Subject: Companion robot for our home-care clients

We look after older people who live alone. We need a small wheeled home health robot with a head, two arms and a touch screen on its chest. It reminds people of medicine, makes video calls and collects readings from the Bluetooth meters we already hand out. We expect to place 2,000 a year.

It works indoors on hard floors, beside an armchair. With its arms down it may be at most 800 mm tall, 420 mm wide and 320 mm deep, and at most 12.5 kg, because a carer lifts it. It should travel at 0.4 m/s or more, cross bevelled door sills 10 mm high, and stop before a stair whichever way it is driving. One charge must last 4 hours. It charges from our 19 V, 4.7 A adapter with a 5.5 x 2.5 mm barrel plug. Our technician must be able to change the battery without taking the body apart.

People use it sitting down. Its camera must look straight at a face 1 m in front of it and 1.15 m above the floor. The head should turn at least 50 degrees each way and must not drop when the power goes. A 10 N press anywhere on the screen must not rock the robot.

The arms only gesture, up to at least 80 degrees forward. Somebody will pull on them: 10 N at the tip of a hanging arm, in any direction, must do no harm, and the arm must know its position afterwards. An emergency stop has to cut all the drives but leave a video call running.

The manufacturer builds small household appliances. Its moulds open in one straight line, without moving side cores, and it has no welding shop.

---

**1. What the brief turns into**

The floor loads I design with add up to 114 N, or 11.6 kg. Where less weight is worse, I reckon with 10.3 kg. Three cases settle the layout:
- a 10 N press at the top of the screen, 396 mm up;
- a 10 mm sill under one end of the robot;
- a 10 N pull at an arm's tip, 244 mm from the shoulder, which is 2.44 N m.

**2. Standing still under a finger, yet crossing a sill**

Two driven wheels sit on the middle line, with a castor ahead and one behind. The castor stems are 184 mm apart. Their 62 mm swing circles end 5 mm inside the skirt's outline, so they can't go further out in this skirt.

Axles fixed to the body would be simpler, but they lose at the sill. When the front castor is 10 mm up, the body at the axles rises 10 x 103/184 = 5.6 mm and the tyres hang in the air. So both wheels sit in one steel bracket that trails from two pivots 68 mm ahead of the axles. The tyres follow the floor 8.5 mm down and 3 mm up. One shared bracket, unlike two separate arms, keeps the body from rolling on its springs.

The springs are long and soft, 0.23 N/mm. Together they give 2 x 7.7 x 134/68 = 30 N at the tyres, and the bracket's own weight brings that to about 45 N. At 5.6 mm of drop, 35 N is left.

The castors carry the other 69 N, which resists rocking. A 9.53 mm steel base plate keeps the mass low and gives thread for castors and pivots.

On it, round the front castor's stem, lies a weight of 88 x 46 mm, cut from the same plate. Without it, a robot that came out at 10 kg would lift its front castor at a level push of 9.6 N on the screen. The weight is only 0.3 kg, but it lies 168 mm ahead of the rear castor's wheels when these are swung inward, and that raises the 9.6 N to 10.7 N.

**3. Two motors in a narrow base**

Each 37 mm gearmotor is 66 mm long with its encoder. Two end to end need 132 mm, and the bracket is 112 mm wide inside. So one motor lies ahead of the axle and one behind, each driving through a 24-tooth brass pinion and a 48-tooth acetal gear.

The 8 mm axle runs in two 608 bearings. If the suspension is on its stop, each tyre takes 57 N. At the start of the axle's flats that bends it with 57 x 26 = 1,480 N mm, or 38 MPa.

**4. Seeing the stair in time**

Braking at 1.4 m/s² takes 89 mm from 0.5 m/s, and about 115 mm with reaction time. Sensors under the base alone would see the edge too late at that speed. Two infrared sensors therefore look through the laser scanner's window at the floor 330 mm ahead of the front castor. Eight more ring the base: one 67 mm ahead of and behind each tyre, and a pair 27 mm beyond each castor. The robot backs at only 0.1 m/s, and then stops in 6 mm. Those 27 mm are enough, but only 5 mm is left until a castor that points outward has swung round, so backing must start more slowly.

**5. A neck that carries cables and holds without power**

A motor straight under the head would carry its weight and block the cables. Instead a hollow aluminium shaft with an 18 mm bore turns in two 6805 bearings, and the yaw motor stands beside it, geared 3 to 1.

For the nod, spur gears would need current to hold the head. A single-start worm with a 4.8 degree lead angle holds it by friction. The face and camera look from 5 degrees down to 30 up. The brief's seated face needs 27.

**6. Joints that yield to a hand**

Head yaw, head pitch and both shoulders have friction clutches set to slip at 1.5 N m. At an arm's tip that is 1.5/0.244 = 6.1 N. Each angle sensor sits on the load side of its clutch, so a slip loses no position.

An arm fixed straight to a servo would put the 2.44 N m sideways pull on the servo's own bearing. A separate shaft in two 608 bearings takes it, with 2.44/0.009 = 271 N on each.

| Axis | Needed | Given, rated |
|---|---|---|
| Wheels | 11.6 kg x 1.4 m/s² = 16.2 N | 2 x 0.5 N m / 0.05 m = 20 N |
| Yaw | 1.3 kg x (0.1 m)² x 1.05 rad/s / 0.2 s = 0.07 N m | 0.6 N m |
| Pitch | 0.9 kg x 9.81 x 0.1 m x sin 30° = 0.44 N m | 1.0 N m |
| Shoulder | 0.21 kg x 9.81 x 0.1 m = 0.21 N m | 0.8 N m |

The pitch motor gives 0.11 N m, so the 30 to 1 worm has to be 30% efficient.

**7. A frame inside, shells outside**

Load-bearing shells would save sheet metal, but then the head and arms would come off with the covers. Two 1.52 mm steel uprights stand on a 3.04 mm deck and carry shoulders, loudspeakers and neck plate. A brace between them holds the power and motor boards. Screws and clinch nuts replace welding.

The torso splits into front and rear. A left and right split would run through the seat of the 184 mm chest glass. The screen leans back 17 degrees, so a seated user sees it 21 degrees off square instead of 38.

**8. Power and the stop button**

At 22 W for 4 hours the robot needs 88 Wh. A 14.4 V, 7.8 Ah pack holds 112 Wh. Charging at 2 A takes 34 W, so with the robot running the adapter gives about 56 of its 89 W. The stop button breaks the 12 V and 6 V drive supplies. The main board's 5 V stays on.

**Making it at 2,000 a year**

- Shells: moulded ABS, 2.5 to 3 mm thick. The four round the battery and power board are V0 grade. Bosses and screw wells follow the mould's pull, and side openings are halved at the seam.
- Chest glass, brow panel and sensor window: flat laser-cut acrylic, which needs no mould.
- Visor, eye lens and scanner window: moulded polycarbonate, because they are curved.
- Frame and brackets: laser-cut sheet, bent where needed with an inside radius equal to its thickness.
- Bearing housings: glass-filled nylon, moulded, then bored at the seats.
- Spur gears: moulded acetal. The worm wheel is hobbed from bar.
- Shafts, worm and pinions: turned steel, aluminium and brass.
- Bought: motors, servos, bearings, castors, battery, display, main board, sensors and switches.

**Assembly and service**

1. Screw the front weight to the base plate, put in the castors, hang the built wheel bracket on its pivots, then add cliff sensors, posts, springs and deck.
2. Add the uprights with their shoulder drives. The servos float 0.5 mm, find their place on the shafts and are tightened last.
3. Strap in the battery, then add the brace with its boards, and the skirt.
4. Add the neck plate and lower in the neck. Fit the yaw clutch and its motor from below.
5. Close the front, then the rear. Slack loops let each be plugged in first.
6. Close the head, then fit the arms and set their clutches.

Head cables go through the yaw shaft, and plugs up to 14.6 mm across pass it. The battery comes out by a finger loop behind a two-screw hatch, and its lead is long enough to unplug outside.

**Check against the brief**

- Size: met, 703 high, 365 wide, 282 deep, against 800, 420 and 320.
- Mass: estimated 11.6 kg, to be weighed.
- Speed: met, 570 deg/s on a 50 mm radius is 0.5 m/s, against 0.4.
- 10 mm sill: to be tested. The tyres keep contact under a raised castor. When the tyres are on the sill they rise only 3 mm, and then the body rocks onto one castor. The push up the bevel has to be worked out once its slope is known.
- Stairs: stopping distances suffice on paper, but for the slower start in backing, whose speed has to be worked out. To be tested on dark and shiny floors, and in turns.
- Four hours: 112 Wh / 22 W = 5.1 h, to be tested.
- Adapter and battery change: met.
- Camera: met, 30 degrees up against 27.
- Head turn: met, 60 degrees each way against 50.
- Head held without power: by worm friction, to be tested.
- Screen press: with the rear castor swung inward, 66 N x 81 mm and the front weight's 2.9 N x 168 mm hold the front castor down with 5.8 N m. The push also shifts 0.64 of itself from the castors to the tyres through the trailing bracket, which leaves about 13 N at the screen's top edge, if the rest of the load is centred. If the robot comes out at 10.3 kg instead of 11.6, 10.7 N is left, and only 10 N if that load lies 3 mm behind the middle. Looking up 30 degrees, the head takes 0.44 N m off the centred load's hold: 12 N is left, or 9.7 N at 10.3 kg, a miss. The front weight must grow to cover that. To be weighed and tested.
- Arm raise: met, 90 degrees against 80.
- Arm pull: the clutch slips at 6.1 N along the swing. Sideways, the clutch spring holds 255 N x 12 mm = 3.1 N m about the collar's edge, against 10 N x 256 mm = 2.6 N m. The shells are to be tested. Position after a slip: met.
- Emergency stop: met.
- Reminders, video calls and meter readings: the main board has Wi-Fi and Bluetooth. The software isn't in the model yet, and has to be tried with the brief's meters.
- Straight-opening moulds, no welding: met.

One danger I can't accept: at 10.3 kg, a push of (53 N x 81 mm + 2.9 N x 168 mm) / (703 + 0.64 x 81) mm = 6.3 N at the top of the head lifts a castor, so nobody may lean on this robot, yet older people will reach for it as they get up. So the main board has it driven out of the armchair's reach once a call or reminder is over, and the instructions say to charge it out of reach too, since the adapter turns its drives off. For someone who rises sooner the need is missed: the robot backs at only 0.1 m/s, too slowly to get away. What it does then has to be worked out, and both cases tested, before release. The model below has no means for it.

Weak spots still open: sideways, the tyres resist only 45 N x 90 mm = 4 N m before the body rocks about 2 degrees onto the suspension's stop. At the top of the head 4/0.703 = 5.7 N does that, so a wider track has to be worked out. There is no parking brake; whether the homes need one is a question for the buyer.

design.py (build123d, millimetres) builds the pieces and their assembly, and ends with product, the parts list, where each made piece names the folder of its shop programs. Its other words: bodies: what moves as one, the first standing still; joins: how the copies of a body hold; joints: a tree, each at 0 in the pose drawn; holds_by: the pair that keeps a setting, or hand, or load; lifted: off the floor for this move; stops: copies that meet at the end of a range; couples: gears, screws, belts and cables; followers: pushed along until they touch; rolls: how it runs on the floor; springs: their two ends; cables: drawn only; order: each copy with the way it comes from, and how far; show: about six seconds of the product at work; along: threaded on before the wire is fixed; yearly: how many are made in a year; spec: the ratings, loads, sizes and flows of such a product; drives: what moves each axis. Part 1 of 4:

FILE: design.py
"""Home health companion robot: two driven wheels, a head that turns and nods, two swinging arms."""

import math
from bisect import bisect
from functools import cache
from itertools import accumulate

from build123d import *

# The robot faces -y; its left is +x. Side -1 is the front half of a shell, +1 the rear half.

# ---- Sizes: skin ----
WALL = 3
SEAM = 0.3  # gap between two shells
LIP_HIGH, LIP_PLAY = 2, 0.15  # lap joint between shell halves

# Torso rows: height, half width, front depth, rear depth, fullness (2 is an ellipse)
TORSO_ROWS = [(64, 155, 140, 140, 2.05), (233, 141, 123, 126, 2.2), (470, 132, 74, 90, 2.6)]
TORSO_FROM, TORSO_TO = 50, 480
ROOF_Z, ROOF_FALL, ROOF_SLOPE = 471, 7, 0.026  # the roof falls by ROOF_FALL at ROOF_RUN from the seam
ROOF_RUN = 80
HEM_Z, HEM_FALL, HEM_RUN = 118, 54, 140
NECK_HOLE = 133

CHEST_AT, CHEST_LEAN = (0, -112.5, 354.5), 17
GLASS_W, GLASS_T, GLASS_CORNER, GLASS_SAG = 184, 2, 27, 4
GLASS_LOW, GLASS_TOP, BROW_TOP = -93, 64, 113  # along the chest's slope, from the screen's middle
GLASS_CROWN = 3.5  # the seam between glass and brow is arched by so much
POD_RIM = 2.5
POD_BLEND = [(0, 1), (3, 0.76), (6.5, 0.5), (11, 0.26), (17, 0.05), (23, -0.1)]  # spread beyond the rim, share of the pod's height
SCREEN_W, SCREEN_H = 168, 86
KEY_PITCH, KEY_V, KEY_D = 26, -77, 16
MIC_X, MIC_PORT, MIC_BOOT = 60, 2, (9, 4.5)  # sound ports beside the keys
PILL_W, PILL_H, PILL_T, PILL_V, PILL_LENS, PILL_PITCH = 46, 21, 3, 87, 7, 20
SONAR_Z, SONAR_PITCH, SONAR_D = 233, 26, 16
SLOT_Z, SLOT_W, SLOT_H, SLOT_T = 141, 260, 12, 1.5
SPEAKER_Z, SPEAKER_POD_D, SPEAKER_FACE, SPEAKER_RIM = 262, 46, 141, (3, 0.8)  # rim: wide and high

SKIRT_LOW, SKIRT_TAPER, SKIRT_EDGE = 14, 0.07, 5
SKIRT_HALF, SKIRT_DEPTH, SKIRT_FULL = 114, 128, 2.2  # at its floor: half width, half depth and fullness
HEM_BAND = [(0, 17), (0.5, 14.5), (0.85, 9), (1, 2.5)]  # share of the overhang, depth under the hem

HEAD_FROM, HEAD_TOP, HEAD_A, HEAD_B, HEAD_FULL = 488, 703, 146, 124, 2.9
PITCH_Z, HEAD_TILT, RIM_UP = 520, 10, 2  # the head's rim slopes down to the front, RIM_UP over the pitch axis
BOWL_WALL, BOWL_DEPTH = 2.5, 0.86  # depth as a share of the width
# Bowl rows: height over the pitch axis, half width, and how far the rear is drawn in to clear the roof when the head looks up and aside
BOWL_ROWS = [(-34, 42, 8), (-32.5, 66, 16), (-29, 89, 23), (-23.5, 109, 24), (-15, 128, 17), (-6.5, 139.5, 8), (0.2, 145, 0)]
NECK_R, NECK_FROM, NECK_TO, NECK_PLAY = 67, 467, 515, 1.2
VISOR_T, VISOR_LEDGE = 1.5, 5
VISOR_EDGE = [(0, 660), (42, 653), (76, 635), (100, 607), (109, 574), (98, 546), (60, 532), (0, 528)]  # left half, from the brow down
EYE_X, EYE_Z, EYE_W, EYE_H, EYE_BAND, PUPIL = 49, 596, 55, 34, 4, 17
CAMERA_Z, CAMERA_D = 631, 10

SHOULDER_Z, ARM_X, ARM_WALL = 411, 160, 2.8
ARM_TOP, ARM_TIP, ARM_ROUND = 42, -244, (46, 44)  # from the shoulder; lengths of the round ends, top and tip
ARM_LIP_SHORT = 30  # the lip stops this far from each end, which leaves the halves free to shrink unequally
ARM_ROWS = [(-244, 31, 12, 23, 2.3), (-100, 27, 16, 19, 2.3), (42, 31, 19, 16, 2.3)]  # height, half depth, inner and outer bulge, fullness
ELBOW, SLEEVE = -83, 1.3
HUB_D, HUB_FROM, HUB_FLOOR = 50, 128, 4
RING_D, RING_BAND, RING_SEAT = 44, 3.5, 10.5
CAP_HOLE, CAP_WALL, CAP_BEAD = 34, 2.8, 0.4

# ---- Sizes: inside. Everything from here on is hidden by the shells ----
HEAVY, THICK, PLATE, SHEET = 9.53, 3.04, 1.9, 1.52  # stock thicknesses
M2, M3, M4, M5, M8 = 2, 3, 4, 5, 8  # tapped holes
CLEAR_M3, CLEAR_M4, CLEAR_M5, STANDOFF_H = 3.4, 4.5, 5.5, 8
CLINCH_M3, CLINCH_M4 = 4.2, 5.4  # holes of self-clinching nuts and standoffs
BOSS_D, PILOT, SMALL_BOSS_D, SMALL_PILOT, WELL_D, POST_WALL = 6.5, 2.3, 4.8, 1.7, 7, 1.8
B608, B6805, B686 = (8, 22, 7), (25, 37, 7), (6, 13, 5)  # ISO 15 ball bearings: bore, outside, width
PCB, REAMED = 1.6, 0.02  # board thickness; play of a reamed or broached bore
GEAR_BACKLASH, PINION_BACKLASH = 0.16, 0.08  # teeth are thinned by so many modules
SLIP, CLIP_GROOVE = 0.01, 0.8  # play of a shaft in a bearing; DIN 6799 groove
ZINC_ROOM = 0.05  # further play where a hole is plated after it is sized; the zinc takes up to 0.025 of it
PRESS, END_PLAY = 0.06, 0.3  # a bored nylon seat is so much smaller than its bearing; play along a shaft between its clips

# Base. The heavy plate keeps the centre of mass low; the castors are screwed into it, as far apart as the skirt lets them swing.
CASTOR_Y, CASTOR_H, CASTOR_D, CASTOR_W, CASTOR_TRAIL, CASTOR_STEM, CASTOR_SWING = 92, 38.5, 30, 32, 11, 15, 62
BASE_Z, BASE_R, BASE_NOTCH = CASTOR_H, 110, (25, 28)  # notch for an axle's housing and the leads: its floor and half length
BASE_STRAIGHT, MOTOR_NOTCH = 13, (5, 22, 45)  # its round ends lie so far from the middle; notch that the rear motor dips into: its end in x, and both sides in y
BASE_TOP = BASE_Z + HEAVY
FRONT_WEIGHT, WEIGHT_Y, WEIGHT_SCREW_X, STEM_ROOM = (88, 46), -87, 28, 10  # steel on the base plate, round the front castor's stem
SKIRT_POSTS, WHEEL_OPENING = [(x, y) for x in (-46, 46) for y in (-78, 78)], (28, 94, 7)
SUMP_X, SUMP, SUMP_DEPTH = 65, (30, 28, 4), 1.6  # in the skirt's floor, under a wheel gear that hangs at its lowest
# Eight cliff sensors ring all that touches the floor: one 67 ahead of each tyre and one 67 behind it, and a pair 27 beyond each castor.
CLIFF_R, CLIFF_ANGLES, CLIFF_PITCH, CLIFF_WINDOW = 105, (31, 65), 24, (22, 12, 4)  # about the middles of the plate's round ends
CLIFF_BRACKET_W, CLIFF_BRACKET_ANGLES = 9, (44, 50)  # its two screws
POST_H, POST_FLATS, POST_STUD, FRONT_POST, REAR_POST = 60, 8, 8, (45, -57), (75, 66)  # hexagon standoffs under the deck
DECK_Z, DECK_R, DECK_HALF, DECK_REAR = BASE_TOP + POST_H, 118, 100, 103
DECK_TOP = DECK_Z + THICK
GROMMETS, GROMMET_HOLE, LEAD_HOLE = [(-32, -20), (32, 20)], 20, 18
LIDAR_Y, LIDAR_D, LIDAR_H, LIDAR_RING = -82, 70, 41, 28
BATTERY, BATTERY_Y, BATTERY_LOOP, STRAP_W = (112, 68, 38), 70, (22, 25), 40  # finger loop: across and wide
BATTERY_PLAY = 0.6  # at its sides and front; the foam pad holds it still
PAD, PAD_CORNER, PAD_GAP = (100, 36, 3), 3, 2
# Two floor sensors look out through the scanner's window, over its beam, at the floor 330 ahead of the front castor and 50 outside the tyres.
FLOOR_X, FLOOR_DIP, FLOOR_TOE, FLOOR_SETBACK = 60, 25, 18, 44  # where they cross the window; degrees down and out; their backs behind the window
FLOOR_Z, FLOOR_PORT = 140.5, (40, 2)  # height at which they cross it; there the window's ledges are left out so wide, and the wall is cut back inside so much higher
FLOOR_PITCH, FLOOR_TAB, FLOOR_SCREW = 37, (30, 20), (20, 190)  # tab: width of its bend, and from there to the sensor

# Wheel module: x runs to the rear and y up from the left axle, z is the distance from the robot's middle
WHEEL_D, WHEEL_W, TRACK, TYRE = 100, 24, 180, 5
WHEEL_WEB = 56
WHEEL_MODULE, WHEEL_TEETH, WHEEL_PINION, GEAR_W, GEAR_AT = 1, 48, 24, 7, 65
GATE_PAD_D, GATE_PAD_R = 3, 17  # the gear is gated on its web, beyond the housing's nose, where the stub runs free
WHEEL_PINION_HUB, WHEEL_PINION_SCREW = (13, 12), 9.2  # diameter and end, and place of the set screw, from the pinion's inner face
WHEEL_CENTRES, MOTOR_SWING = WHEEL_MODULE * (WHEEL_TEETH + WHEEL_PINION) / 2, 130
WHEEL_HOUSING, WHEEL_HOUSING_SCREW, WHEEL_FLANGE, WHEEL_BOSS, NYLON_PILOT = (38, 64), 19, 3.5, 7, 2.45
AXLE_D, AXLE_FLATS, AXLE_START, AXLE_END, HUB_END = 8, 6, 35, 101, 98
MOTOR37_OFF, MOTOR37_RING, MOTOR37_SHAFT, MOTOR37_FLAT = 7, 31, 6, 2.5  # 37 mm gearmotor: shaft off centre, M3 circle, D shaft

# Suspension. Both wheels sit in one bracket, which trails from two pivots in the base plate's edges, so the body can't roll on its springs.
# The tyres carry 45 N on a level floor and follow it 8.5 down and 3 up; driving ahead presses them down by a further 0.64 of the traction.
# That leaves 69 N on the castors, and 5.3 N m or more to hold the body level. With the front castor on a half-inch sill, the tyres still carry 32 N.
PIVOT_Y, PIVOT_Z, PIVOT_NOSE, PIVOT_PLAY, PIVOT_HOLE = -68, BASE_Z + HEAVY / 2, 9, 0.3, (12, 14.5)  # hole: depth of thread and of drill
PIVOT_BUSH = (6, 8, 4, 12, 1)  # flanged bush: bore, outside, length, flange and its thickness
BASE_HALF = WHEEL_WEB - PIVOT_BUSH[4] - PIVOT_PLAY
BRACKET_Z, BRACKET_Y, BRACKET_KEEL, BRACKET_WINDOW = 100, (-48, 46), 26, (24, 34)  # underside and ends of its top; height of its lower edge
SEAT_W, SEAT_END, SEAT_SLOT, BRACKET_DROP = 22, 85, (15, 10.2), 7.2  # spring seats; they land on the base plate after BRACKET_DROP degrees
SEAT_Z = PIVOT_Z + (HEAVY / 2 + (REAR_POST[1] + SEAT_W / 2 - PIVOT_Y) * math.sin(math.radians(BRACKET_DROP))) / math.cos(math.radians(BRACKET_DROP))
BRACKET_CORNER = (BRACKET_Y[1] - PIVOT_Y, BRACKET_Z + THICK - PIVOT_Z)  # from the pivot; it meets the deck after BRACKET_RISE degrees
BRACKET_RISE = round(math.degrees(math.asin((DECK_Z - PIVOT_Z) / math.hypot(*BRACKET_CORNER)) - math.atan2(*BRACKET_CORNER[::-1])), 2)
SPRING_WIRE, SPRING_D, SPRING_COILS, SPRING_FREE = 1, 15, 16, 73  # soft and long, so that its force changes little: 0.23 N/mm, 8 N as fitted
SPRING_FITTED = DECK_Z - SEAT_Z - THICK

# Frame
UPRIGHT_X, UPRIGHT_HALF, UPRIGHT_TOP, UPRIGHT_LIP, UPRIGHT_END = 90, 48, 438, 14, 22
UPRIGHT_OUT = UPRIGHT_X + SHEET
FRAME_X, FRAME_Y = 78, 30  # M4 screws at both ends of an upright
FRONT_X, FRONT_Z, REAR_X, REAR_Z = 114, (180, 330), 110, (215, 375)  # shell screws
BRACE_Z, BRACE_H, BRACE_SCREW_Y, BRACE_SCREW_PITCH = 200, 90, -14, 56
POWER_BOARD, MOTOR_BOARD, MAIN_BOARD, BOARD_EDGE, POWER_MIDDLE = (168, 76), (150, 84), (120, 80), 4, 30
DISPLAY, SCREEN_BRACKET, EAR_X, EAR_W, EAR_HOLE = (176, 100, 14), (152, 110), 66, 20, 9
SONAR_Y, SONAR_SCREW_X = -111, 27
PORT_Z, PORT_Y, PORT_SIZE, PORT_PITCH, PANEL = 255, 104, (130, 46), 40, 2.5
HATCH_Z, HATCH_Y, HATCH_SIZE, HATCH_SCREW_X, HATCH_RIB_X = 133, 108, (154, 60), 68, 30
VENT_Z, VENT_SIZE, VENT_PITCH, VENT_COUNT = 350, (3, 50), 8, 13
SPEAKER_SCREW = 31

# Shoulder: the same frame as a wheel module
SERVO_HOLES = [(x, y) for x in (-5, 5) for y in (-34.85, 14.65)]  # standard servo, 49.5 x 10
SERVO_SPLINE, SERVO_TEETH, SPLINE_AT, SPLINE_PILOT = 5.9, 25, (11.9, 15.4), 5.4
SERVO_EAR, SERVO_WINDOW, SPLINE_MOUTH = 2.5, (21, 41.4), 6.6  # the servo floats 0.5 each way, finds its place on the shaft, and is screwed tight last
SERVO_Z = UPRIGHT_X - SERVO_EAR
SHOULDER_HOUSING, SHOULDER_FACE = (109, 125), 118
SHOULDER_PLATE, SHOULDER_POSTS = (54, 42), [(x, y) for x in (-20, 20) for y in (-14, 14)]
CLUTCH_D, CLUTCH_FLATS, SHAFT_LENGTH, SHAFT_THREAD, SHAFT_LEAD = 24, 6, 44.5, 7.5, 0.8
ARM_MAGNET, MAGNET_SPIGOT, ARM_SENSOR_R = (30, 40, 4), (26, 2), 20  # the arm's angle is read behind its clutch
# DIN 2093 disc springs, two in series: thickness, fitted and free height. 255 N on dry ABS and 790 N on greased acetal both slip at 1.5 N m.
DISC_SPRING, ARM_SPRING, HEAD_SPRING = (16, 8.2), (0.6, 0.87, 1.05), (0.9, 1.05, 1.25)
ARM_SCREWS = (-48, -130, -208)

# Neck
NECK_PLATE, NECK_TOP = (176, 100), UPRIGHT_TOP + PLATE
YAW_HOUSING, YAW_HOUSING_FLANGE, YAW_HOUSING_SCREW = (436, 462), (47, 3.5), 26.5
YAW_MODULE, YAW_TEETH, YAW_PINION, YAW_GEAR_W = 0.8, 60, 20, 6
YAW_GEAR_Z = YAW_HOUSING[0] - SHEET - YAW_GEAR_W
YAW_PINION_HUB, YAW_PINION_SCREW = (11, -7.5), -4
YAW_CENTRES = YAW_MODULE * (YAW_TEETH + YAW_PINION) / 2 + 0.1  # opened for the scatter of two plates and the housing
YAW_MAGNET, YAW_SENSOR_R, YAW_SENSOR_WINDOW = (44, 56, 3), 28, (4.4, 5.4)  # the head's direction is read behind its clutch
YAW_BORE, YAW_FLAT, YAW_END, YAW_FLANGE, YAW_FLANGE_T, YAW_SCREW = 18, 11.2, 416, YAW_MAGNET[0] - 0.1, 3, 12
# The yaw gear is squeezed between two keyed steel faces by a wave spring. The nut behind the spring is set until the gear slips at 1.5 N m, which takes 210 N;
# it has room to go 1.9 either way, against 0.8 of scatter in the stack. A sleeve between the inner rings keeps that force off the bearings' balls.
LOCK_NUT_D, LOCK_NUT_AF, LOCK_NUT_H = 25, 30, 3.5  # thread, across flats, height
YAW_PITCH, YAW_THREAD, YAW_LEAD = 1.5, 10, 1  # pitch and length of the shaft's thread; chamfers at its end
YAW_SLEEVE_BORE, YAW_SEAT_RELIEF = 25.1, 0.2  # the lower bearing is pressed home on the sleeve, so far short of its seat's shoulder
YAW_SPRING, YAW_SHIM, YAW_WASHER_D = (25.5, 33, 0.5, 1.5, 2.1), (25, 35, 1), 28.6  # spring: bore, outside, thickness, fitted and free height
FINGER_Z = YAW_GEAR_Z - PLATE
YAW_SHIM_Z = FINGER_Z - YAW_SPRING[3] - YAW_SHIM[2]
YAW_RANGE, YAW_STOP, FINGER_R, FINGER_W = 60, 63, 41, 8
PILLAR_H, PILLAR_D, PILLAR_SPIGOT, PILLAR_THREAD, STOP_R, REAR_PILLAR = 20, 9, (6, 1.6), 9.5, 31, (24, 42)
PILLAR_SLOT, YAW_SHAFT_HOLE, YAW_MOTOR_HOLE = (7, 6.2), 28, 7.12  # in the motor plate; the motor's pilot sits in a hole from an undersize 9/32 inch reamer
MOTOR25_PITCH, MOTOR25_SHAFT, MOTOR25_FLAT, MOTOR25_BOSS = 17, 4, 1.5, 7  # 25 mm gearmotor: two M3, D shaft, pilot
SWITCH_PITCH, SWITCH_HINGE, SWITCH_TRIP, SWITCH_SLOT = 9.5, (-8.6, 7.6, 0), 10.2, (4.6, 2.4)  # subminiature microswitch, set in its slots from below to trip at 62 degrees
COLLAR_Z, COLLAR_POST_R, LOOM_D = 460.5, 44, 13.6
CASE_WALL, CASE_HALF, CASE_Y, CASE_TOP, CASE_SEAT = 2.5, 19, (-21, 33), 543, 16.5
CASE_FLOOR = NECK_FROM + CASE_WALL
CASE_SCREWS = [(x, y) for x in (-13, 13) for y in (CASE_Y[0] - 5, CASE_Y[1] + 5)]
WORM_MODULE, WORM_TEETH, WORM_PITCH_D, WORM_LEAD, WORM_WHEEL_W = 1, 30, 12, math.pi, 8
WORM_Y = (WORM_MODULE * WORM_TEETH + WORM_PITCH_D) / 2
WORM_THREAD, WORM_BODY_D, WORM_BODY, WORM_JOURNAL = 16, 9, (-11, 20.3), (5, 8)
WORM_PHASE, WORM_BORE = -3.75 * WORM_LEAD, 10  # where the groove begins; depth of the D bore
WORM_MOUTH, WORM_PILOT = (4.1, 4.5), (3, 12)  # diameter and length
PIN_D, PIN_COLLAR, PIN_FLATS, PIN_END, PIN_LEAD, CHEEK_X, SENSOR_X = 8, 3, 4.6, 29.5, 0.9, 23.6, 35.5  # the lead-in reaches under the flats
PIN_CLIP, PIN_THREAD, WORM_WHEEL_BORE = CHEEK_X + THICK + 0.15, 8, 8.1  # PIN_THREAD: where its M8 thread ends
PITCH_RANGE = (HEAD_TILT - 15, HEAD_TILT + 20)  # 15 down and 20 up from a level rim

# Head frame, in the head's own frame
HEAD_PLATE_Z, HEAD_RING, HEAD_WING, HEAD_REAR = 12, (70, 88), (125, 42), (100, 90)
CHEEK_W, CHEEK_SCREWS, BOWL_SCREWS = 28, (80, 96), [(x, y) for x in (-117, 117) for y in (-26, 26)]
FACE_TAB_X, FACE_TAB_W, FACE_TAB_HOLE, NAPE_SCREW_X, NAPE_HOLE = 117, 16, 36, 40, 22
EYE_BOARD, EYE_BOARD_Y, EYE_SCREW_X, CAMERA_Y, CAMERA_SCREW_X = (186, 42), -72, 87, -92, 11

# Sockets, on each board's own face. No two sockets of the power board take the same plug.
POWER_PLUGS = {"battery": (-75, 8), "switch": (-35, 26), "stop": (-22, 26), "charge": (71, 30), "main": (-62, -31), "logic": (-34, -31), "brake": (-18, -32.5), "drive": (-2, -30)}
MOTOR_PLUGS = {
    **{name: (x, 34) for name, x in (("right servo", -60), ("logic", -43), ("yaw", -22), ("drive", -2), ("pitch", 18), ("eyes", 36), ("angle", 48), ("left servo", 60))},
    **{f"{hand} {name}": (way * 66, y) for hand, way in (("left", 1), ("right", -1)) for name, y in (("arm", 20), ("limit", 10), ("floor", -22))}, "host": (64, -2), "yaw angle": (66, -12),
    **{f"cliff {k}": (x, -34) for k, x in enumerate((-2, -61, -12, -51, 61, 8, 51, 18), 1)}, "left wheel": (-36, -34), "right wheel": (36, -34)}
# The two leads between these boards run pin to pin.
DRIVE_PINS = ("+12V", "+12V", "+6V", "GND", "GND", "GND")
LOGIC_PINS = ("STANDBY", "GND", "SUPPLY_SENSE", "STOP_SENSE", "PLUGGED", "HOLD", "CHARGING", "FULL", "COIL")
MAIN_PLUGS = {"sensor": (0, 30), "camera": (-16, 30), "host": (40, 30), "left speaker": (-52, 10), "right speaker": (52, 10), "display": (0, -35), "sonar": (-13, -26),
              "scanner": (-42, -26), "supply": (42, -26), "key 1": (26, -26), "key 2": (13, -26), "key 3": (-26, -26), "left microphone": (-52, -12), "right microphone": (52, -12)}
EYE_PLUG, SOCKET_H = (36, 0), 6


# ---- Skin: the outer bodies that shells and covers are cut from ----
UP = (Align.CENTER, Align.CENTER, Align.MIN)
DOWN = (Align.CENTER, Align.CENTER, Align.MAX)
LEG = (Align.CENTER, Align.MIN)
CHEST = Plane(CHEST_AT, (1, 0, 0), (0, -math.cos(math.radians(CHEST_LEAN)), math.sin(math.radians(CHEST_LEAN))))
HEAD = Pos(0, 0, PITCH_Z) * Rot(HEAD_TILT, 0, 0)  # the head's own frame, level with its rim
HEADINGS = [(math.cos(k * math.pi / 20), math.sin(k * math.pi / 20)) for k in range(40)]  # round the skirt


def across(y=0):
    """A plane at y whose sketch axes are the robot's x and z; its normal points to the front."""
    return Plane.XZ.offset(-y)


def between(rows, z):
    """The sizes at z, on a parabola through three rows."""
    weights = [math.prod((z - o[0]) / (r[0] - o[0]) for o in rows if o is not r) for r in rows]
    return [sum(w * r[i] for w, r in zip(weights, rows)) for i in range(1, len(rows[0]))]


def evenly(points, count):
    """Points at even steps along a fine chain of points."""
    run = [0, *accumulate(math.dist(a, b) for a, b in zip(points, points[1:]))]
    spots = [(bisect(run, s := run[-1] * k / count) - 1, s) for k in range(1, count)]
    inner = [tuple(a + (b - a) * (s - run[i]) / (run[i + 1] - run[i]) for a, b in zip(points[i], points[i + 1])) for i, s in spots]
    return [points[0], *inner, points[-1]], run[-1] / count


def half_section(z, half, depth, full, side, past):
    """Half a superellipse at height z. It leans in from the seam by one degree of draft."""
    lean, turns = min(0.018 * depth, 0.3 * half), [k * math.pi / 400 for k in range(401)]
    rise = [math.sin(t) ** (2 / full) if 0 < k < 400 else 0 for k, t in enumerate(turns)]
    fine = [((half - lean * r) * math.copysign(abs(math.cos(t)) ** (2 / full), math.cos(t)), side * ((depth + past) * r - past), z) for t, r in zip(turns, rise)]
    points, step = evenly(fine, 12)
    ways = [Vector(-lean, way * side * depth, 0).normalized() * step for way in (1, -1)]
    return Wire([Edge.make_spline([Vector(p) for p in points], ways, parameters=list(range(13)), scale=False), Edge.make_line(points[-1], points[0])])


def half_body(rows, side, inset):
    """A smooth half body through rows of (height, half width, depth, fullness). It runs a little past the seam, a room further than its skin."""
    return Solid.make_loft([half_section(*row, side, 0.7 + 0.2 * inset) for row in rows])


def seam_outline(rows):
    """The outline in which two half bodies meet."""
    left, right = [[(way * half, z) for z, half, *_ in rows] for way in (1, -1)]
    with BuildSketch() as sketch:
        with BuildLine():
            Spline(*left)
            Spline(*right)
            Line(left[0], right[0])
            Line(left[-1], right[-1])
        make_face()
    return sketch.sketch


def girth(z, side, inset=0):
    half, front, rear, full = between(TORSO_ROWS, z)
    return half - inset, (front if side < 0 else rear) - inset, full


def belly(x, z, side=-1, inset=0):
    """The y of the torso's skin at x and z."""
    half, depth, full = girth(z, side, inset)
    return side * depth * (1 - abs(x / half) ** full) ** (1 / full)


def hem(y):
    return HEM_Z - HEM_FALL * (y / HEM_RUN) ** 2


def roof(y):
    return ROOF_Z - ROOF_SLOPE * y - ROOF_FALL * (y / ROOF_RUN) ** 2


def arch(height, side, shift, to_z):
    """All that lies between an arch over y (the hem or the roof) and the level to_z, on one side of the seam."""
    start, end = -10, 170
    first, middle, last = (Vector(side * y, height(y) + shift) for y in (start, (start + end) / 2, end))
    with BuildPart() as part:
        with BuildSketch(Plane.YZ):
            with BuildLine():
                Bezier(first, middle * 2 - (first + last) / 2, last)
                Polyline(last, (last.X, to_z), (first.X, to_z), first)
            make_face()
        extrude(amount=220, both=True)
    return part.part


@cache
def glass_outline(grow, top, crown=0):
    """The chest's shield shape: straight sides, round corners, a sagging lower edge and a level or crowned top."""
    half, low = GLASS_W / 2 + grow, GLASS_LOW - grow
    with BuildSketch() as sketch:
        with BuildLine():
            ThreePointArc((-half, low + GLASS_SAG), (0, low), (half, low + GLASS_SAG))
            Line((half, low + GLASS_SAG), (half, top))
            if crown:
                ThreePointArc((half, top), (0, top + crown), (-half, top))
            else:
                Line((half, top), (-half, top))
            Line((-half, top), (-half, low + GLASS_SAG))
        make_face()
        fillet(sketch.vertices().group_by(Axis.Y)[0], GLASS_CORNER + grow)
    return sketch.sketch


def pod(inset):
    """The screen's pod: a flat face on the chest plane, with flanks that flare into the belly."""
    face, count = CHEST.offset(-1.5 * inset), 44

    def chain(grow):
        edges = glass_outline(grow, BROW_TOP + 25).edges().sort_by(Axis.Y)[:-1]
        line = Wire(edges)
        points = [face.from_local_coords(line @ (k / count)) for k in range(count + 1)]
        return points if points[0].X < 0 else points[::-1]

    def wire(points):
        return Wire([Edge.make_spline(points, parameters=list(range(count + 1))), Edge.make_line(points[-1], points[0])])

    rim = chain(POD_RIM - 0.7 * inset)
    heights = [belly(p.X, p.Z, inset=inset) - p.Y for p in rim]
    rings = [[Vector(p.X, belly(p.X, p.Z, inset=inset) - share * h, p.Z) for p, h in zip(chain(POD_RIM - 0.7 * inset + spread), heights)] for spread, share in POD_BLEND]
    flank = Shell.make_loft([wire(ring) for ring in rings])
    root = wire([Vector(p.X, -20, p.Z) for p in rings[-1]])
    buried = Shell.make_loft([wire(rings[-1]), root], ruled=True)
    return Solid(Shell([Face(wire(rim)), *flank.faces(), *buried.faces(), Face(root)])).fix()


def torso_rows(side, inset, top=TORSO_TO):
    low = TORSO_FROM - inset
    return [(z := low + (top - low) * k / 12, *girth(z, side, inset)) for k in range(13)]


@cache
def torso_body(side, inset=0):
    """Half the torso under its roof, before the hem is cut; with an inset, the room inside."""
    with BuildPart() as part:
        add(half_body(torso_rows(side, inset), side, inset))
        if side < 0:
            add(pod(inset))
        add(arch(roof, side, -inset, 600), mode=Mode.SUBTRACT)
    return part.part


def dome_size(z, inset=0):
    share = math.sqrt(1 - ((z - HEAD_FROM) / (HEAD_TOP - inset - HEAD_FROM)) ** HEAD_FULL)
    return (HEAD_A - inset) * share, (HEAD_B - inset) * share


def face_y(x, z, inset):
    """How far the dome's skin lies from the seam at x and z."""
    half, depth = dome_size(z, inset)
    return depth * math.sqrt(1 - (x / half) ** 2)


def dome_rows(inset):
    rise = HEAD_TOP - inset - HEAD_FROM - 0.15
    heights = [HEAD_FROM + inset + (rise - inset) * math.sin(k * math.pi / 600) for k in range(301)]
    return evenly([(z, *dome_size(z, inset), 2) for z in heights], 24)[0]


@cache
def dome_body(side, inset=0):
    """Half the head's dome, before its rim is cut."""
    return half_body(dome_rows(inset), side, inset)


@cache
def bowl_body(inset=0):
    """The chin bowl, in the head's frame; a room stands proud of the rim."""
    with BuildPart() as part:
        for z, half, rear in BOWL_ROWS:
            share = (half - BOWL_ROWS[0][1]) / (BOWL_ROWS[-1][1] - BOWL_ROWS[0][1])
            with BuildSketch(Plane.XY.offset(z + inset * (1 - 0.7 * share ** 3))):
                with Locations((0, -rear / 2)):
                    Ellipse(half - inset * share ** 3, half * BOWL_DEPTH - rear / 2 - inset * share ** 3)
        loft()
        extrude(part.faces().sort_by(Axis.Z)[-1], RIM_UP - SEAM - BOWL_ROWS[-1][0])  # the rim's land
    return part.part


def arm_rows(side, inset):
    top, tip = ARM_TOP - inset, ARM_TIP + inset
    rows = []
    for k in range(401):
        z = (top + tip) / 2 - ((top - tip) / 2 - 0.1) * math.cos(k * math.pi / 400)
        into_end = max((z - ARM_TOP + ARM_ROUND[0]) / (ARM_ROUND[0] - inset), (ARM_TIP + ARM_ROUND[1] - z) / (ARM_ROUND[1] - inset), 0)
        half, inner, outer, full = between(ARM_ROWS, z)
        share = math.sqrt(1 - into_end ** 2)
        rows.append((z, (half - inset) * share, ((inner if side < 0 else outer) - inset) * share, full))
    return evenly(rows, 44)[0]


@cache
def arm_body(side, inset=0):
    """Half an arm about its shoulder, the inner (-1) or the outer (+1) one; y is across the robot."""
    return half_body(arm_rows(side, inset), side, inset)


def radius_of(c, s, half, depth, full):
    """How far a superellipse reaches along the heading (c, s)."""
    return (abs(c / half) ** full + abs(s / depth) ** full) ** (-1 / full)


def skirt_radius(c, s, grow):
    return radius_of(c, s, SKIRT_HALF + grow, SKIRT_DEPTH + grow, SKIRT_FULL)


def hem_ring(share, drop, inset):
    """A closed line round the skirt, `drop` under the hem and `share` of the way out from the skirt's wall to the torso's skin."""
    points = []
    for c, s in HEADINGS:
        z = HEM_Z
        for _ in range(6):
            skin = radius_of(c, s, *girth(z, s))
            z = hem(skin * s)
        wall = skirt_radius(c, s, SKIRT_TAPER * (z - HEM_BAND[0][1] - SKIRT_LOW))
        r = wall + share * (skin + 0.6 - wall) - inset
        points.append(Vector(r * c, r * s, z - drop))
    return ring_through(points)


def ring_through(points):
    return Wire([Edge.make_spline(points, periodic=True, parameters=list(range(len(points) + 1)))])


def level_ring(grow, z):
    """The outline of the skirt's floor, grown and set at the height z."""
    return ring_through([Vector(c, s) * skirt_radius(c, s, grow) + Vector(0, 0, z) for c, s in HEADINGS])


def skirt_side(inset):
    """The skirt's surface from the floor up to the hem, as runs of rings that are each lofted smooth."""
    r = SKIRT_EDGE - inset
    edge = [level_ring(SKIRT_TAPER * SKIRT_EDGE - SKIRT_EDGE + r * math.sin(math.radians(a)), SKIRT_LOW + SKIRT_EDGE - r * math.cos(math.radians(a))) for a in (0, 28, 57, 86)]
    band = [hem_ring(share, drop - inset * 0.7 * (1 - share ** 4), inset * (0.85 + 0.15 * share)) for share, drop in HEM_BAND]
    return [edge, [edge[-1], band[0]], band, [band[-1], hem_ring(1, SEAM, max(0.97 * inset, 0.4))]]


def sewn(runs, caps):
    faces = [face for run in runs for face in Shell.make_loft(run, ruled=len(run) == 2).faces()]
    return Solid(Shell(faces + [Face(cap) for cap in caps])).fix()


@cache
def skirt_tub():
    outside, inside = skirt_side(0), skirt_side(WALL)
    return sewn([*outside, [outside[-1][-1], inside[-1][-1]], *inside], [outside[0][0], inside[0][0]])


@cache
def visor_outline(grow=0):
    with BuildSketch() as sketch:
        with BuildLine():
            middle = (VISOR_EDGE[0][1] + VISOR_EDGE[-1][1]) / 2
            half, high = max(x for x, _ in VISOR_EDGE), VISOR_EDGE[0][1] - middle
            left = [(x * (1 + grow / half), middle + (z - middle) * (1 + grow / high)) for x, z in VISOR_EDGE]
            Spline(*left, *[(-x, z) for x, z in left[-2:0:-1]], periodic=True)
        make_face()
    return sketch.sketch


def prism(sketch, y_from, y_to):
    """A front-view sketch drawn out along y."""
    return Part([Solid.extrude(across(y_from) * face, (0, y_to - y_from, 0)) for face in sketch.faces()])


# ---- Features that many pieces share ----
FLIP = Rot(180, 0, 0)
SIDES = (Rot(0, 0, 0), Rot(0, 0, 180))  # left, right


def facing(x, y, z, side):
    """A place whose z axis points to the front (-1) or the rear (+1)."""
    return Pos(x, y, z) * Rot(-90 * side, 0, 0)


def polar(r, degrees):
    return r * math.cos(math.radians(degrees)), r * math.sin(math.radians(degrees))


def stud(d, length, draft=0.6):
    """A drafted round along z, d across at z = 0 and wider at its far end."""
    return Solid.make_cone(d / 2, d / 2 + length * math.tan(math.radians(draft)), length)


def rod(d, z_from, z_to):
    return Solid.make_cylinder(d / 2, z_to - z_from, Plane.XY.offset(z_from))


def pilot(d, depth):
    """The drafted hole that a thread-forming screw goes into, d across at z = 0."""
    return stud(d, depth, -0.55)


def post(length, grow=POST_WALL, floor=2.5):
    """A hollow screw post that stands on z = 0: its outside, or with grow = 0 the well that the screw's head goes down."""
    lift = floor * (1 - grow / POST_WALL)
    return Pos(0, 0, lift) * stud(WELL_D + 2 * grow, length - lift)


def behind(side, y=0):
    """All that lies beyond the seam of the half on that side."""
    return Solid.make_box(600, 300, 1400, Plane((-300, y if side < 0 else y - 300, -500)))


def lap(side, outline, wall):
    """The lip of a front or inner half, or the rebate that the other half has for it. outline(inset) is their seam."""
    middle = wall / 2 + LIP_PLAY / 2
    if side < 0:
        return prism(outline(middle), -1, LIP_HIGH) - prism(outline(wall - 0.1), -2, LIP_HIGH + 1)
    return prism(outline(middle - LIP_PLAY), -2, LIP_HIGH + SEAM)


def fold(at, heading, width, angle, t):
    """A bend of inside radius t at the edge `at` of a sheet that lies on z = 0. Gives the bend and the plane of the leg beyond it."""
    edge, centre = Pos(*at) * Rot(0, 0, heading - 90), 2 * t if angle > 0 else -t
    end = Plane.XZ * (Pos(0, t / 2) * Face.make_rect(width, t))
    bend = Solid.revolve(end, abs(angle), Axis((0, 0, centre), (math.copysign(1, angle), 0, 0)))
    return edge * bend, Plane(edge * Pos(0, 0, centre) * Rot(angle, 0, 0) * Pos(0, 0, -centre))


def on(leg, *point):
    """Where a point of the folded piece lies in the sketch of one of its legs."""
    spot = leg.to_local_coords(Vector(point))
    return spot.X, spot.Y


def holes(d, *points):
    """Round holes for a sketch."""
    return [Pos(*point) * Face(Wire.make_circle(d / 2)) for point in points]


def flatted(d, flat, both=False):
    """A round with a flat `flat` above its middle (and one below)."""
    with BuildSketch() as sketch:
        Circle(d / 2)
        with Locations((0, flat + d / 2), *[(0, -flat - d / 2)] * both):
            Rectangle(d, d, mode=Mode.SUBTRACT)
    return sketch.sketch


def gear_outline(module, teeth, backlash):
    """Involute teeth of 20 degrees, one of them on +x."""
    pitch, angle = module * teeth / 2, math.radians(20)
    base, tip, root = pitch * math.cos(angle), pitch + module, pitch - 1.25 * module
    involute = lambda r: math.tan(a := math.acos(min(base / r, 1))) - a
    half = lambda r: math.degrees((math.pi * module / 2 - backlash) / (2 * pitch) + involute(pitch) - involute(r))
    start, edges = max(base, root), []
    for k in range(teeth):
        at = lambda r, way, k=k: polar(r, 360 * k / teeth + way * half(r))
        flank = (start, (start + 2 * pitch + tip) / 4, tip)
        edges += [Edge.make_three_point_arc(*[at(r, way) for r in flank]) for way in (-1, 1)]
        edges += [Edge.make_line(at(root, way), at(start, way)) for way in (-1, 1) if start > root]
        edges += [Edge.make_line(at(tip, -1), at(tip, 1)), Edge.make_line(at(root, 1), at(root, -1, k + 1))]
    return Face(Wire(edges))


def spline_outline(grow=0):
    """The 25-tooth spline of a standard servo."""
    return [polar(SERVO_SPLINE / 2 + grow - 0.25 * (k % 2), 180 * k / SERVO_TEETH) for k in range(2 * SERVO_TEETH)]


def corners(size):
    """The four screw holes of a board."""
    return [(a * (size[0] / 2 - BOARD_EDGE), b * (size[1] / 2 - BOARD_EDGE)) for a in (-1, 1) for b in (-1, 1)]


# ---- Places ----
WHEELS = [side * Plane.YZ.location * Pos(0, WHEEL_D / 2) for side in SIDES]
MOTOR_AT = polar(WHEEL_CENTRES, MOTOR_SWING)
MOTOR_SCREWS = [(MOTOR_AT[0] - MOTOR37_OFF + x, MOTOR_AT[1] + y) for x, y in (polar(MOTOR37_RING / 2, a) for a in (60, 180, 300))]
MOTOR_TURN = Pos(*MOTOR_AT, WHEEL_WEB) * Rot(0, 0, -90)
WHEEL_HOUSING_SCREWS = [polar(WHEEL_HOUSING_SCREW, 90 * k) for k in range(4)]
AXLE_TURN = Rot(0, 0, MOTOR_SWING)
PINION_TURN = Pos(*MOTOR_AT) * Rot(0, 0, MOTOR_SWING + 180 + 180 / WHEEL_PINION)
CASTORS = [Pos(0, y, CASTOR_H) * Rot(0, 0, 90) for y in (-CASTOR_Y, CASTOR_Y)]
LIDAR_SCREWS = [polar(LIDAR_RING, a) for a in (30, 150, 270)]
FRAME_SCREWS = [(a * FRAME_X, b * FRAME_Y) for a in (1, -1) for b in (-1, 1)]
DECK_POSTS = [(a * x, y) for x, y in (FRONT_POST, REAR_POST) for a in (1, -1)]
WEIGHT_SCREWS = [(-WEIGHT_SCREW_X, WEIGHT_Y), (WEIGHT_SCREW_X, WEIGHT_Y)]
CLIFF_SPOTS = [Pos(0, end * BASE_STRAIGHT) * Rot(0, 0, end * (90 - way * (90 - angle))) * Pos(CLIFF_R, 0) * Rot(0, 0, 90)
               for end in (-1, 1) for angle in CLIFF_ANGLES for way in (1, -1)]  # y toward the middle
CLIFFS = [Pos(0, 0, BASE_Z - PLATE * (k < 2)) * place for k, place in enumerate(CLIFF_SPOTS)]  # the two ahead of the tyres hang on brackets
CLIFF_BRACKET_SCREWS = [(way * x, y - BASE_STRAIGHT) for way in (1, -1) for x, y in (polar(CLIFF_R, -angle) for angle in CLIFF_BRACKET_ANGLES)]
POWER_HOLES = [*corners(POWER_BOARD), *[(POWER_MIDDLE, y) for _, y in corners(POWER_BOARD)[:2]]]
FLANKS = [side * Plane.YZ.location for side in SIDES]  # sketch axes y and z, normal outward
SHOULDERS = [flank * Pos(0, SHOULDER_Z) for flank in FLANKS]
PIVOTS = [Pos(0, PIVOT_Y, PIVOT_Z) * flank for flank in FLANKS]
SPEAKERS = [flank * Pos(0, SPEAKER_Z, UPRIGHT_OUT) for flank in FLANKS]
ARMS = [side * Pos(ARM_X, 0, SHOULDER_Z) * Rot(0, 0, -90) for side in SIDES]
BRACE = across().location * Pos(0, BRACE_Z)
POWER_AT = BRACE * Pos(0, 0, SHEET - STANDOFF_H) * FLIP  # faces the rear shell, which carries its switches and goes on last
MOTOR_BOARD_AT = BRACE * Pos(0, 0, STANDOFF_H)
SCREEN_BACK = CHEST.location * Pos(0, 0, -GLASS_T - DISPLAY[2] - PAD_GAP - SHEET)
MAIN_AT = SCREEN_BACK * Pos(0, 0, SHEET - STANDOFF_H) * Rot(0, 180, 0)
KEYS = [CHEST.location * Pos(k * KEY_PITCH, KEY_V) for k in (-1, 0, 1)]
MICROPHONES = [CHEST.location * Pos(way * MIC_X, KEY_V, -GLASS_T) for way in (1, -1)]
EARS = [fold((x, way * SCREEN_BRACKET[1] / 2), 90 * way, EAR_W, CHEST_LEAN * way, SHEET) for x in (-EAR_X, EAR_X) for way in (-1, 1)]
EAR_SCREWS = [SCREEN_BACK * leg.location * Pos(0, EAR_HOLE) for _, leg in EARS]  # on the ears' backs, z to the front
FRONT_SCREWS = [(a * FRONT_X, z) for a in (1, -1) for z in FRONT_Z]
REAR_SCREWS = [(a * REAR_X, z) for a in (1, -1) for z in REAR_Z]
STOP_AT, ROCKER_AT, JACK_AT = (facing(x, PORT_Y, PORT_Z, 1) for x in (0, -PORT_PITCH, PORT_PITCH))

FLOOR_SIGHT = Vector(0, -1, 0).rotate(Axis.X, FLOOR_DIP).rotate(Axis.Z, FLOOR_TOE)  # the left sensor's
FLOOR_BACK = Vector(FLOOR_X, belly(FLOOR_X, FLOOR_Z), FLOOR_Z) - FLOOR_SIGHT * FLOOR_SETBACK
FLOOR_SENSORS = [Plane((way * FLOOR_BACK.X, FLOOR_BACK.Y, FLOOR_BACK.Z), (*polar(1, way * FLOOR_TOE), 0), (way * FLOOR_SIGHT.X, FLOOR_SIGHT.Y, FLOOR_SIGHT.Z)).location for way in (1, -1)]
FLOOR_HEADING, FLOOR_BEND = math.degrees(math.atan2(FLOOR_SIGHT.Z, FLOOR_SIGHT.X)), FLOOR_SIGHT.get_angle(Vector(0, -1, 0))
FLOOR_ROOT = FLOOR_BACK - (across().location * fold((0, 0), FLOOR_HEADING, FLOOR_TAB[0], -FLOOR_BEND, SHEET)[1].location * Pos(0, FLOOR_TAB[1], SHEET)).position  # middle of the left tab's bend
FLOOR_BRACKET_AT = across(FLOOR_ROOT.Y).location
FLOOR_SCREWS = [FLOOR_BRACKET_AT * Pos(way * FLOOR_SCREW[0], FLOOR_SCREW[1]) for way in (1, -1)]

YAW_PLATE_Z = UPRIGHT_TOP - PILLAR_H - PLATE
YAW_HOUSING_SCREWS = [polar(YAW_HOUSING_SCREW, a) for a in (45, 135, 225, 315)]
STOP_ANGLE = YAW_STOP + math.degrees(math.asin((FINGER_W + PILLAR_D) / 2 / STOP_R))
PILLARS = [polar(STOP_R, way * STOP_ANGLE - 90) for way in (-1, 1)] + [(way * REAR_PILLAR[0], REAR_PILLAR[1]) for way in (-1, 1)]  # the front two locate the motor plate and stop the finger
SWITCHES = [Rot(0, 0, way * YAW_RANGE) * Pos(way * (FINGER_W / 2 + SWITCH_TRIP), -FINGER_R - 6, YAW_PLATE_Z + PLATE + 3.2) * Rot(0, 0, 90 * way) * Rot(0, 90 * (way - 1), 0) for way in (-1, 1)]
COLLAR_POSTS = [polar(COLLAR_POST_R, a) for a in (30, 150, 270)]
YAW_SENSOR_AT = Pos(0, YAW_SENSOR_R, COLLAR_Z - PCB) * Rot(0, 0, 90)
YAW_SCREWS = [(a * YAW_SCREW, b * YAW_SCREW) for a in (-1, 1) for b in (-1, 1)]
WORM_AT = Pos(0, WORM_Y, PITCH_Z) * Rot(0, 0, -WORM_TEETH * HEAD_TILT)
CHEEKS = [HEAD * side * Plane.YZ.location for side in SIDES]
PIN_AT = CHEEKS[0]
HEAD_PLATE_AT = HEAD * Pos(0, 0, HEAD_PLATE_Z)
FACE_TABS = [fold((x, -HEAD_WING[1]), -90, FACE_TAB_W, 90 + HEAD_TILT, SHEET) for x in (FACE_TAB_X, -FACE_TAB_X)]
NAPE_TAB = fold((0, HEAD_REAR[1]), 90, HEAD_REAR[0], 90 - HEAD_TILT, SHEET)
FACE_SCREWS = [HEAD_PLATE_AT * leg.location * Pos(0, FACE_TAB_HOLE) * FLIP for _, leg in FACE_TABS]  # on the tabs' outer faces, z outward
NAPE_SCREWS = [HEAD_PLATE_AT * NAPE_TAB[1].location * Pos(x, NAPE_HOLE) * FLIP for x in (NAPE_SCREW_X, -NAPE_SCREW_X)]
EYE_BOARD_AT = facing(0, EYE_BOARD_Y + PCB, EYE_Z, -1)
SWITCH_SCREWS = [Pos((place * Pos(x, 0)).position) * Rot(0, 0, way * YAW_RANGE) for place, way in zip(SWITCHES, (-1, 1)) for x in (-SWITCH_PITCH / 2, SWITCH_PITCH / 2)]
CLIFF_SCREWS = [tuple((place * Pos(way * CLIFF_PITCH / 2, 0)).position)[:2] for place in CLIFFS for way in (-1, 1)]
SHAFT_START = SERVO_Z + SPLINE_AT[0]
SHAFT_END = SHAFT_START + SHAFT_LENGTH
SHOULDER_COLLAR, SHOULDER_CLIP = SHOULDER_HOUSING[1] + END_PLAY, SHOULDER_HOUSING[0] - END_PLAY


# ---- Torso shells and what is set into them ----
def flank_holes(grow=0):
    """The openings that both torso shells share: shoulders, loudspeakers and neck."""
    sides = [flank * Pos(0, z) * rod(d + 2 * grow, 100, 220) for flank in FLANKS for z, d in ((SHOULDER_Z, HUB_D + 4), (SPEAKER_Z, SPEAKER_POD_D + 1.4))]
    return [*sides, rod(NECK_HOLE + 2 * grow, ROOF_Z - 12, 560)]


def torso_seam(inset):
    return seam_outline(torso_rows(1, inset, ROOF_Z - inset))


def chest_cut(sketch, depth, through=False):
    """A shape on the chest, cut along the mould's pull down to `depth` under its face, or right through the wall."""
    faces = [CHEST.offset(-depth) * face for face in sketch.faces()]
    return [Pos(0, 6 * through, 0) * Solid.extrude(face, (0, -12, 0)) for face in faces]


def slot_outline(grow=0):
    with BuildSketch() as sketch:
        with Locations((0, SLOT_Z)):
            SlotOverall(SLOT_W + 2 * grow, SLOT_H + 2 * grow)
    return sketch.sketch


def floor_ports():
    """What is cut from behind the scanner's window for the floor sensors; their beams stay clear with 1.7 degrees of error in their aim"""
    with BuildSketch() as ports:
        with Locations(*[(way * FLOOR_X, SLOT_Z - SLOT_H / 2 - 0.2) for way in (-1, 1)]):
            RectangleRounded(FLOOR_PORT[0], SLOT_H + 0.4 + FLOOR_PORT[1], 1, align=LEG)
    return [port & torso_body(-1, SLOT_T - 0.1) for port in prism(ports.sketch, -160, -40).solids()]


def make_front_shell():
    frame = [(facing(x, -UPRIGHT_HALF, z, -1), -belly(x, z, inset=WALL) - UPRIGHT_HALF - 2) for x, z in FRONT_SCREWS]
    screen = [(place * Pos(0, 0, SHEET), 10 if place.position.Z > CHEST_AT[2] else 16) for place in EAR_SCREWS]
    floor = [(place * Pos(0, 0, SHEET), 24) for place in FLOOR_SCREWS]
    sonar = [facing(x, SONAR_Y, SONAR_Z, -1) for x in (-SONAR_SCREW_X, SONAR_SCREW_X)]
    with BuildSketch() as windows:
        with Locations((0, -0.5)):
            RectangleRounded(DISPLAY[0] + 1, DISPLAY[1] + 3, 1)
        with Locations((0, KEY_V - 0.5)):
            RectangleRounded(2 * KEY_PITCH + 25, 24, 4)
            with GridLocations(2 * MIC_X, 0, 2, 1):
                Circle(MIC_BOOT[0] / 2 + 2.5)
        with Locations((0, PILL_V - 0.5)):
            RectangleRounded(38, 17, 2)
    with BuildPart() as room:
        add(torso_body(-1, WALL))
        add([place * stud(BOSS_D, depth + 14) for place, depth in frame + screen + floor], mode=Mode.SUBTRACT)
        add([place * stud(SMALL_BOSS_D, 14) for place in sonar], mode=Mode.SUBTRACT)
    with BuildPart() as shell:
        add(torso_body(-1))
        add([room.part, behind(-1)], mode=Mode.SUBTRACT)
        add(lap(-1, torso_seam, WALL))
        add([arch(hem, -1, 0, 0), *flank_holes()], mode=Mode.SUBTRACT)
        add(chest_cut(glass_outline(SEAM, BROW_TOP + 10), GLASS_T), mode=Mode.SUBTRACT)  # seat of glass and brow
        add(chest_cut(windows.sketch, GLASS_T, through=True), mode=Mode.SUBTRACT)
        add(prism(slot_outline(0.2), -160, -40) - torso_body(-1, SLOT_T + 0.1), mode=Mode.SUBTRACT)  # seat of the scanner window
        add([prism(slot_outline(-2), -160, -40), *floor_ports()], mode=Mode.SUBTRACT)
        add([facing(x, SONAR_Y, SONAR_Z, -1) * rod(SONAR_D + 0.6, 0, 20) for x in (-SONAR_PITCH / 2, SONAR_PITCH / 2)], mode=Mode.SUBTRACT)
        add([place * pilot(PILOT, min(depth, 26)) for place, depth in frame + screen + floor], mode=Mode.SUBTRACT)
        add([place * pilot(SMALL_PILOT, 6.5) for place in sonar], mode=Mode.SUBTRACT)
    return shell.part

def rear_pockets(grow=0):
    """The sunk switch panel and battery bay of the rear shell"""
    pockets = []
    for y, z, size in ((PORT_Y, PORT_Z, PORT_SIZE), (HATCH_Y, HATCH_Z, HATCH_SIZE)):
        with BuildPart() as pocket:
            with BuildSketch(across(y - grow)):
                with Locations((0, z)):
                    RectangleRounded(size[0] + 2 * grow, size[1] + 2 * grow, 10 + grow)
            extrude(amount=-45, taper=-1.5)
        pockets.append(pocket.part)
    return pockets


def rear_posts(grow):
    return [facing(x, UPRIGHT_HALF, z, 1) * post(70, grow) for x, z in REAR_SCREWS]


def make_rear_shell():
    """The whole rear, with its vents, switch panel and battery bay"""
    bosses = [facing(x, HATCH_Y - 9, HATCH_Z, 1) for x in (-HATCH_SCREW_X, HATCH_SCREW_X)]
    with BuildSketch() as openings:
        with Locations((0, VENT_Z)):
            with GridLocations(VENT_PITCH, 0, VENT_COUNT, 1):
                SlotOverall(VENT_SIZE[1], VENT_SIZE[0], rotation=90)
        with Locations((0, DECK_TOP + BATTERY[2] / 2 + 1)):
            RectangleRounded(BATTERY[0] + 6, BATTERY[2] + 5, 3)
        with Locations((0, PORT_Z)):
            Circle(8.1)  # 16 mm stop button
        with Locations((PORT_PITCH, PORT_Z)):
            Circle(4.1)  # M8 charging jack
        with Locations((-PORT_PITCH, PORT_Z)):
            Rectangle(19.2, 12.9)  # 19 x 13 rocker switch
    with BuildPart() as room:
        add(torso_body(1, WALL))
        add([*rear_pockets(PANEL), *rear_posts(POST_WALL)], mode=Mode.SUBTRACT)
        add([place * stud(BOSS_D, 8) for place in bosses], mode=Mode.SUBTRACT)
    with BuildPart() as shell:
        add(torso_body(1))
        add([room.part, behind(1)], mode=Mode.SUBTRACT)
        add(lap(1, torso_seam, WALL), mode=Mode.SUBTRACT)
        add([arch(hem, 1, 0, 0), *flank_holes()], mode=Mode.SUBTRACT)
        add([*rear_pockets(), *rear_posts(0)], mode=Mode.SUBTRACT)
        add(prism(openings.sketch, 80, 160), mode=Mode.SUBTRACT)
        add([facing(x, UPRIGHT_HALF, z, 1) * rod(CLEAR_M3, -1, 4) for x, z in REAR_SCREWS], mode=Mode.SUBTRACT)
        add([place * rod(PILOT, -1, 10) for place in bosses], mode=Mode.SUBTRACT)
    return shell.part


def hatch_outline(grow=0):
    with BuildSketch() as sketch:
        with Locations((0, HATCH_Z)):
            RectangleRounded(HATCH_SIZE[0] + 2 * grow, HATCH_SIZE[1] + 2 * grow, 10 + grow)
    return sketch.sketch


def hatch_posts(grow):
    return [facing(x, HATCH_Y, HATCH_Z, 1) * post(25, grow) for x in (-HATCH_SCREW_X, HATCH_SCREW_X)]


def hatch_ribs():
    with BuildPart() as ribs:
        with BuildSketch(across(BATTERY_Y + BATTERY[1] / 2 + 0.1)):
            with Locations((-HATCH_RIB_X, HATCH_Z), (HATCH_RIB_X, HATCH_Z)):
                SlotOverall(24, 1.2, rotation=90)
        extrude(amount=-34, taper=-0.55)
    return ribs.solids()


def make_hatch():
    """Battery hatch; its two ribs keep the battery in"""
    with BuildPart() as hatch:
        add(prism(hatch_outline(-0.1), HATCH_Y - 6, 160))
        add(torso_body(1), mode=Mode.INTERSECT)
        add(torso_body(1, PANEL) - [*hatch_posts(POST_WALL), *hatch_ribs()], mode=Mode.SUBTRACT)
        add(hatch_posts(0), mode=Mode.SUBTRACT)
        with Locations(*[facing(x, HATCH_Y, HATCH_Z, 1) for x in (-HATCH_SCREW_X, HATCH_SCREW_X)]):
            Cylinder(CLEAR_M3 / 2, 8, mode=Mode.SUBTRACT)
    return hatch.part


def make_scanner_window():
    """Black to the eye, clear to the scanner's infrared."""
    with BuildPart() as window:
        add(prism(slot_outline(), -160, -40))
        add(torso_body(-1), mode=Mode.INTERSECT)
        add(torso_body(-1, SLOT_T), mode=Mode.SUBTRACT)
    return window.part


def make_chest_glass():
    with BuildPart() as glass:
        with BuildSketch():
            add(glass_outline(0, GLASS_TOP, GLASS_CROWN))
            RectangleRounded(SCREEN_W, SCREEN_H, 1, mode=Mode.SUBTRACT)
            with Locations((0, KEY_V)):
                with GridLocations(KEY_PITCH, 0, 3, 1):
                    Circle(KEY_D / 2 + 0.1, mode=Mode.SUBTRACT)
                with GridLocations(2 * MIC_X, 0, 2, 1):
                    Circle(MIC_PORT / 2, mode=Mode.SUBTRACT)
        extrude(amount=GLASS_T)
    return glass.part


def make_brow_panel():
    with BuildPart() as brow:
        with BuildSketch() as outline:
            add(glass_outline(0, BROW_TOP))
            add(glass_outline(SEAM, GLASS_TOP + SEAM, GLASS_CROWN), mode=Mode.SUBTRACT)
            fillet(outline.vertices(), 1)
            with Locations((0, PILL_V)):
                SlotOverall(PILL_W + 0.3, PILL_H + 0.3, mode=Mode.SUBTRACT)
        extrude(amount=GLASS_T)
    return brow.part


def make_sensor_window():
    with BuildPart() as window:
        with BuildSketch():
            SlotOverall(PILL_W, PILL_H)
            with GridLocations(PILL_PITCH, 0, 2, 1):
                Circle(PILL_LENS / 2 + 0.1, mode=Mode.SUBTRACT)
        extrude(amount=PILL_T)
    return window.part


def make_speaker_pod():
    length, wall = SPEAKER_FACE - UPRIGHT_OUT, 2.2
    with BuildPart() as pod:
        add(Pos(0, 0, length + SPEAKER_RIM[1]) * FLIP * stud(SPEAKER_POD_D, length + SPEAKER_RIM[1], 1))
        fillet(pod.edges().group_by(Axis.Z)[-1], 1.5)
        add(Pos(0, 0, length) * stud(SPEAKER_POD_D - 2 * sum(SPEAKER_RIM), 1, 45), mode=Mode.SUBTRACT)
        with BuildSketch():  # ears
            SlotOverall(2 * SPEAKER_SCREW + 12, 14)
            with GridLocations(2 * SPEAKER_SCREW, 0, 2, 1):
                Circle(CLEAR_M3 / 2, mode=Mode.SUBTRACT)
        extrude(amount=PANEL)
        add(Pos(0, 0, length - wall) * FLIP * stud(SPEAKER_POD_D - 2 * wall, length, 1), mode=Mode.SUBTRACT)
        with Locations((0, 0, length)):  # sound holes
            with Locations((0, 0), *[polar(6, 60 * k) for k in range(6)], *[polar(12, 30 * k) for k in range(12)]):
                Cylinder(1.2, 3 * wall, mode=Mode.SUBTRACT)
    return pod.part


def skirt_posts(grow):
    return [Pos(x, y, BASE_Z) * FLIP * post(BASE_Z - SKIRT_LOW + 1 - 2 * grow / POST_WALL, grow) for x, y in SKIRT_POSTS]


def make_skirt():
    with BuildPart() as skirt:
        add(skirt_tub())
        add(skirt_posts(POST_WALL))
        add(skirt_posts(0), mode=Mode.SUBTRACT)
        with BuildSketch(Plane.XY.offset(SKIRT_LOW + WALL)):
            with GridLocations(2 * SUMP_X, 0, 2, 1):
                RectangleRounded(*SUMP)
        extrude(amount=-SUMP_DEPTH, taper=10, mode=Mode.SUBTRACT)
        with BuildSketch(Plane.XY.offset(SKIRT_LOW - 1)):  # openings in the floor
            with GridLocations(TRACK, 0, 2, 1):
                RectangleRounded(*WHEEL_OPENING)
            with Locations((0, -CASTOR_Y), (0, CASTOR_Y)):
                Circle(CASTOR_SWING / 2)
            with Locations(*CLIFF_SPOTS):
                RectangleRounded(*CLIFF_WINDOW)
        extrude(amount=WALL + 2, mode=Mode.SUBTRACT)
        with Locations(*[(x, y, BASE_Z) for x, y in SKIRT_POSTS]):
            Cylinder(CLEAR_M3 / 2, 8, mode=Mode.SUBTRACT)
    return skirt.part


# ---- Head shells ----
def under_rim(shift=0):
    return HEAD * Solid.make_box(500, 500, 150, Plane((-250, -250, RIM_UP - 150 + shift)))


def dome_seam(inset):
    return seam_outline(dome_rows(inset))


def make_face_shell():
    with BuildPart() as shell:
        add(dome_body(-1))
        add([dome_body(-1, WALL) - [place * stud(BOSS_D, 40) for place in FACE_SCREWS], behind(-1)], mode=Mode.SUBTRACT)
        add(lap(-1, dome_seam, WALL))
        add(under_rim(), mode=Mode.SUBTRACT)
        add(prism(visor_outline(0.25), -160, -20) - dome_body(-1, VISOR_T + 0.1), mode=Mode.SUBTRACT)  # the visor's seat
        add(prism(visor_outline(-VISOR_LEDGE), -160, -20), mode=Mode.SUBTRACT)
        add([place * pilot(PILOT, 18) for place in FACE_SCREWS], mode=Mode.SUBTRACT)
    return shell.part


def nape_posts(grow):
    return [place * post(45, grow) for place in NAPE_SCREWS]
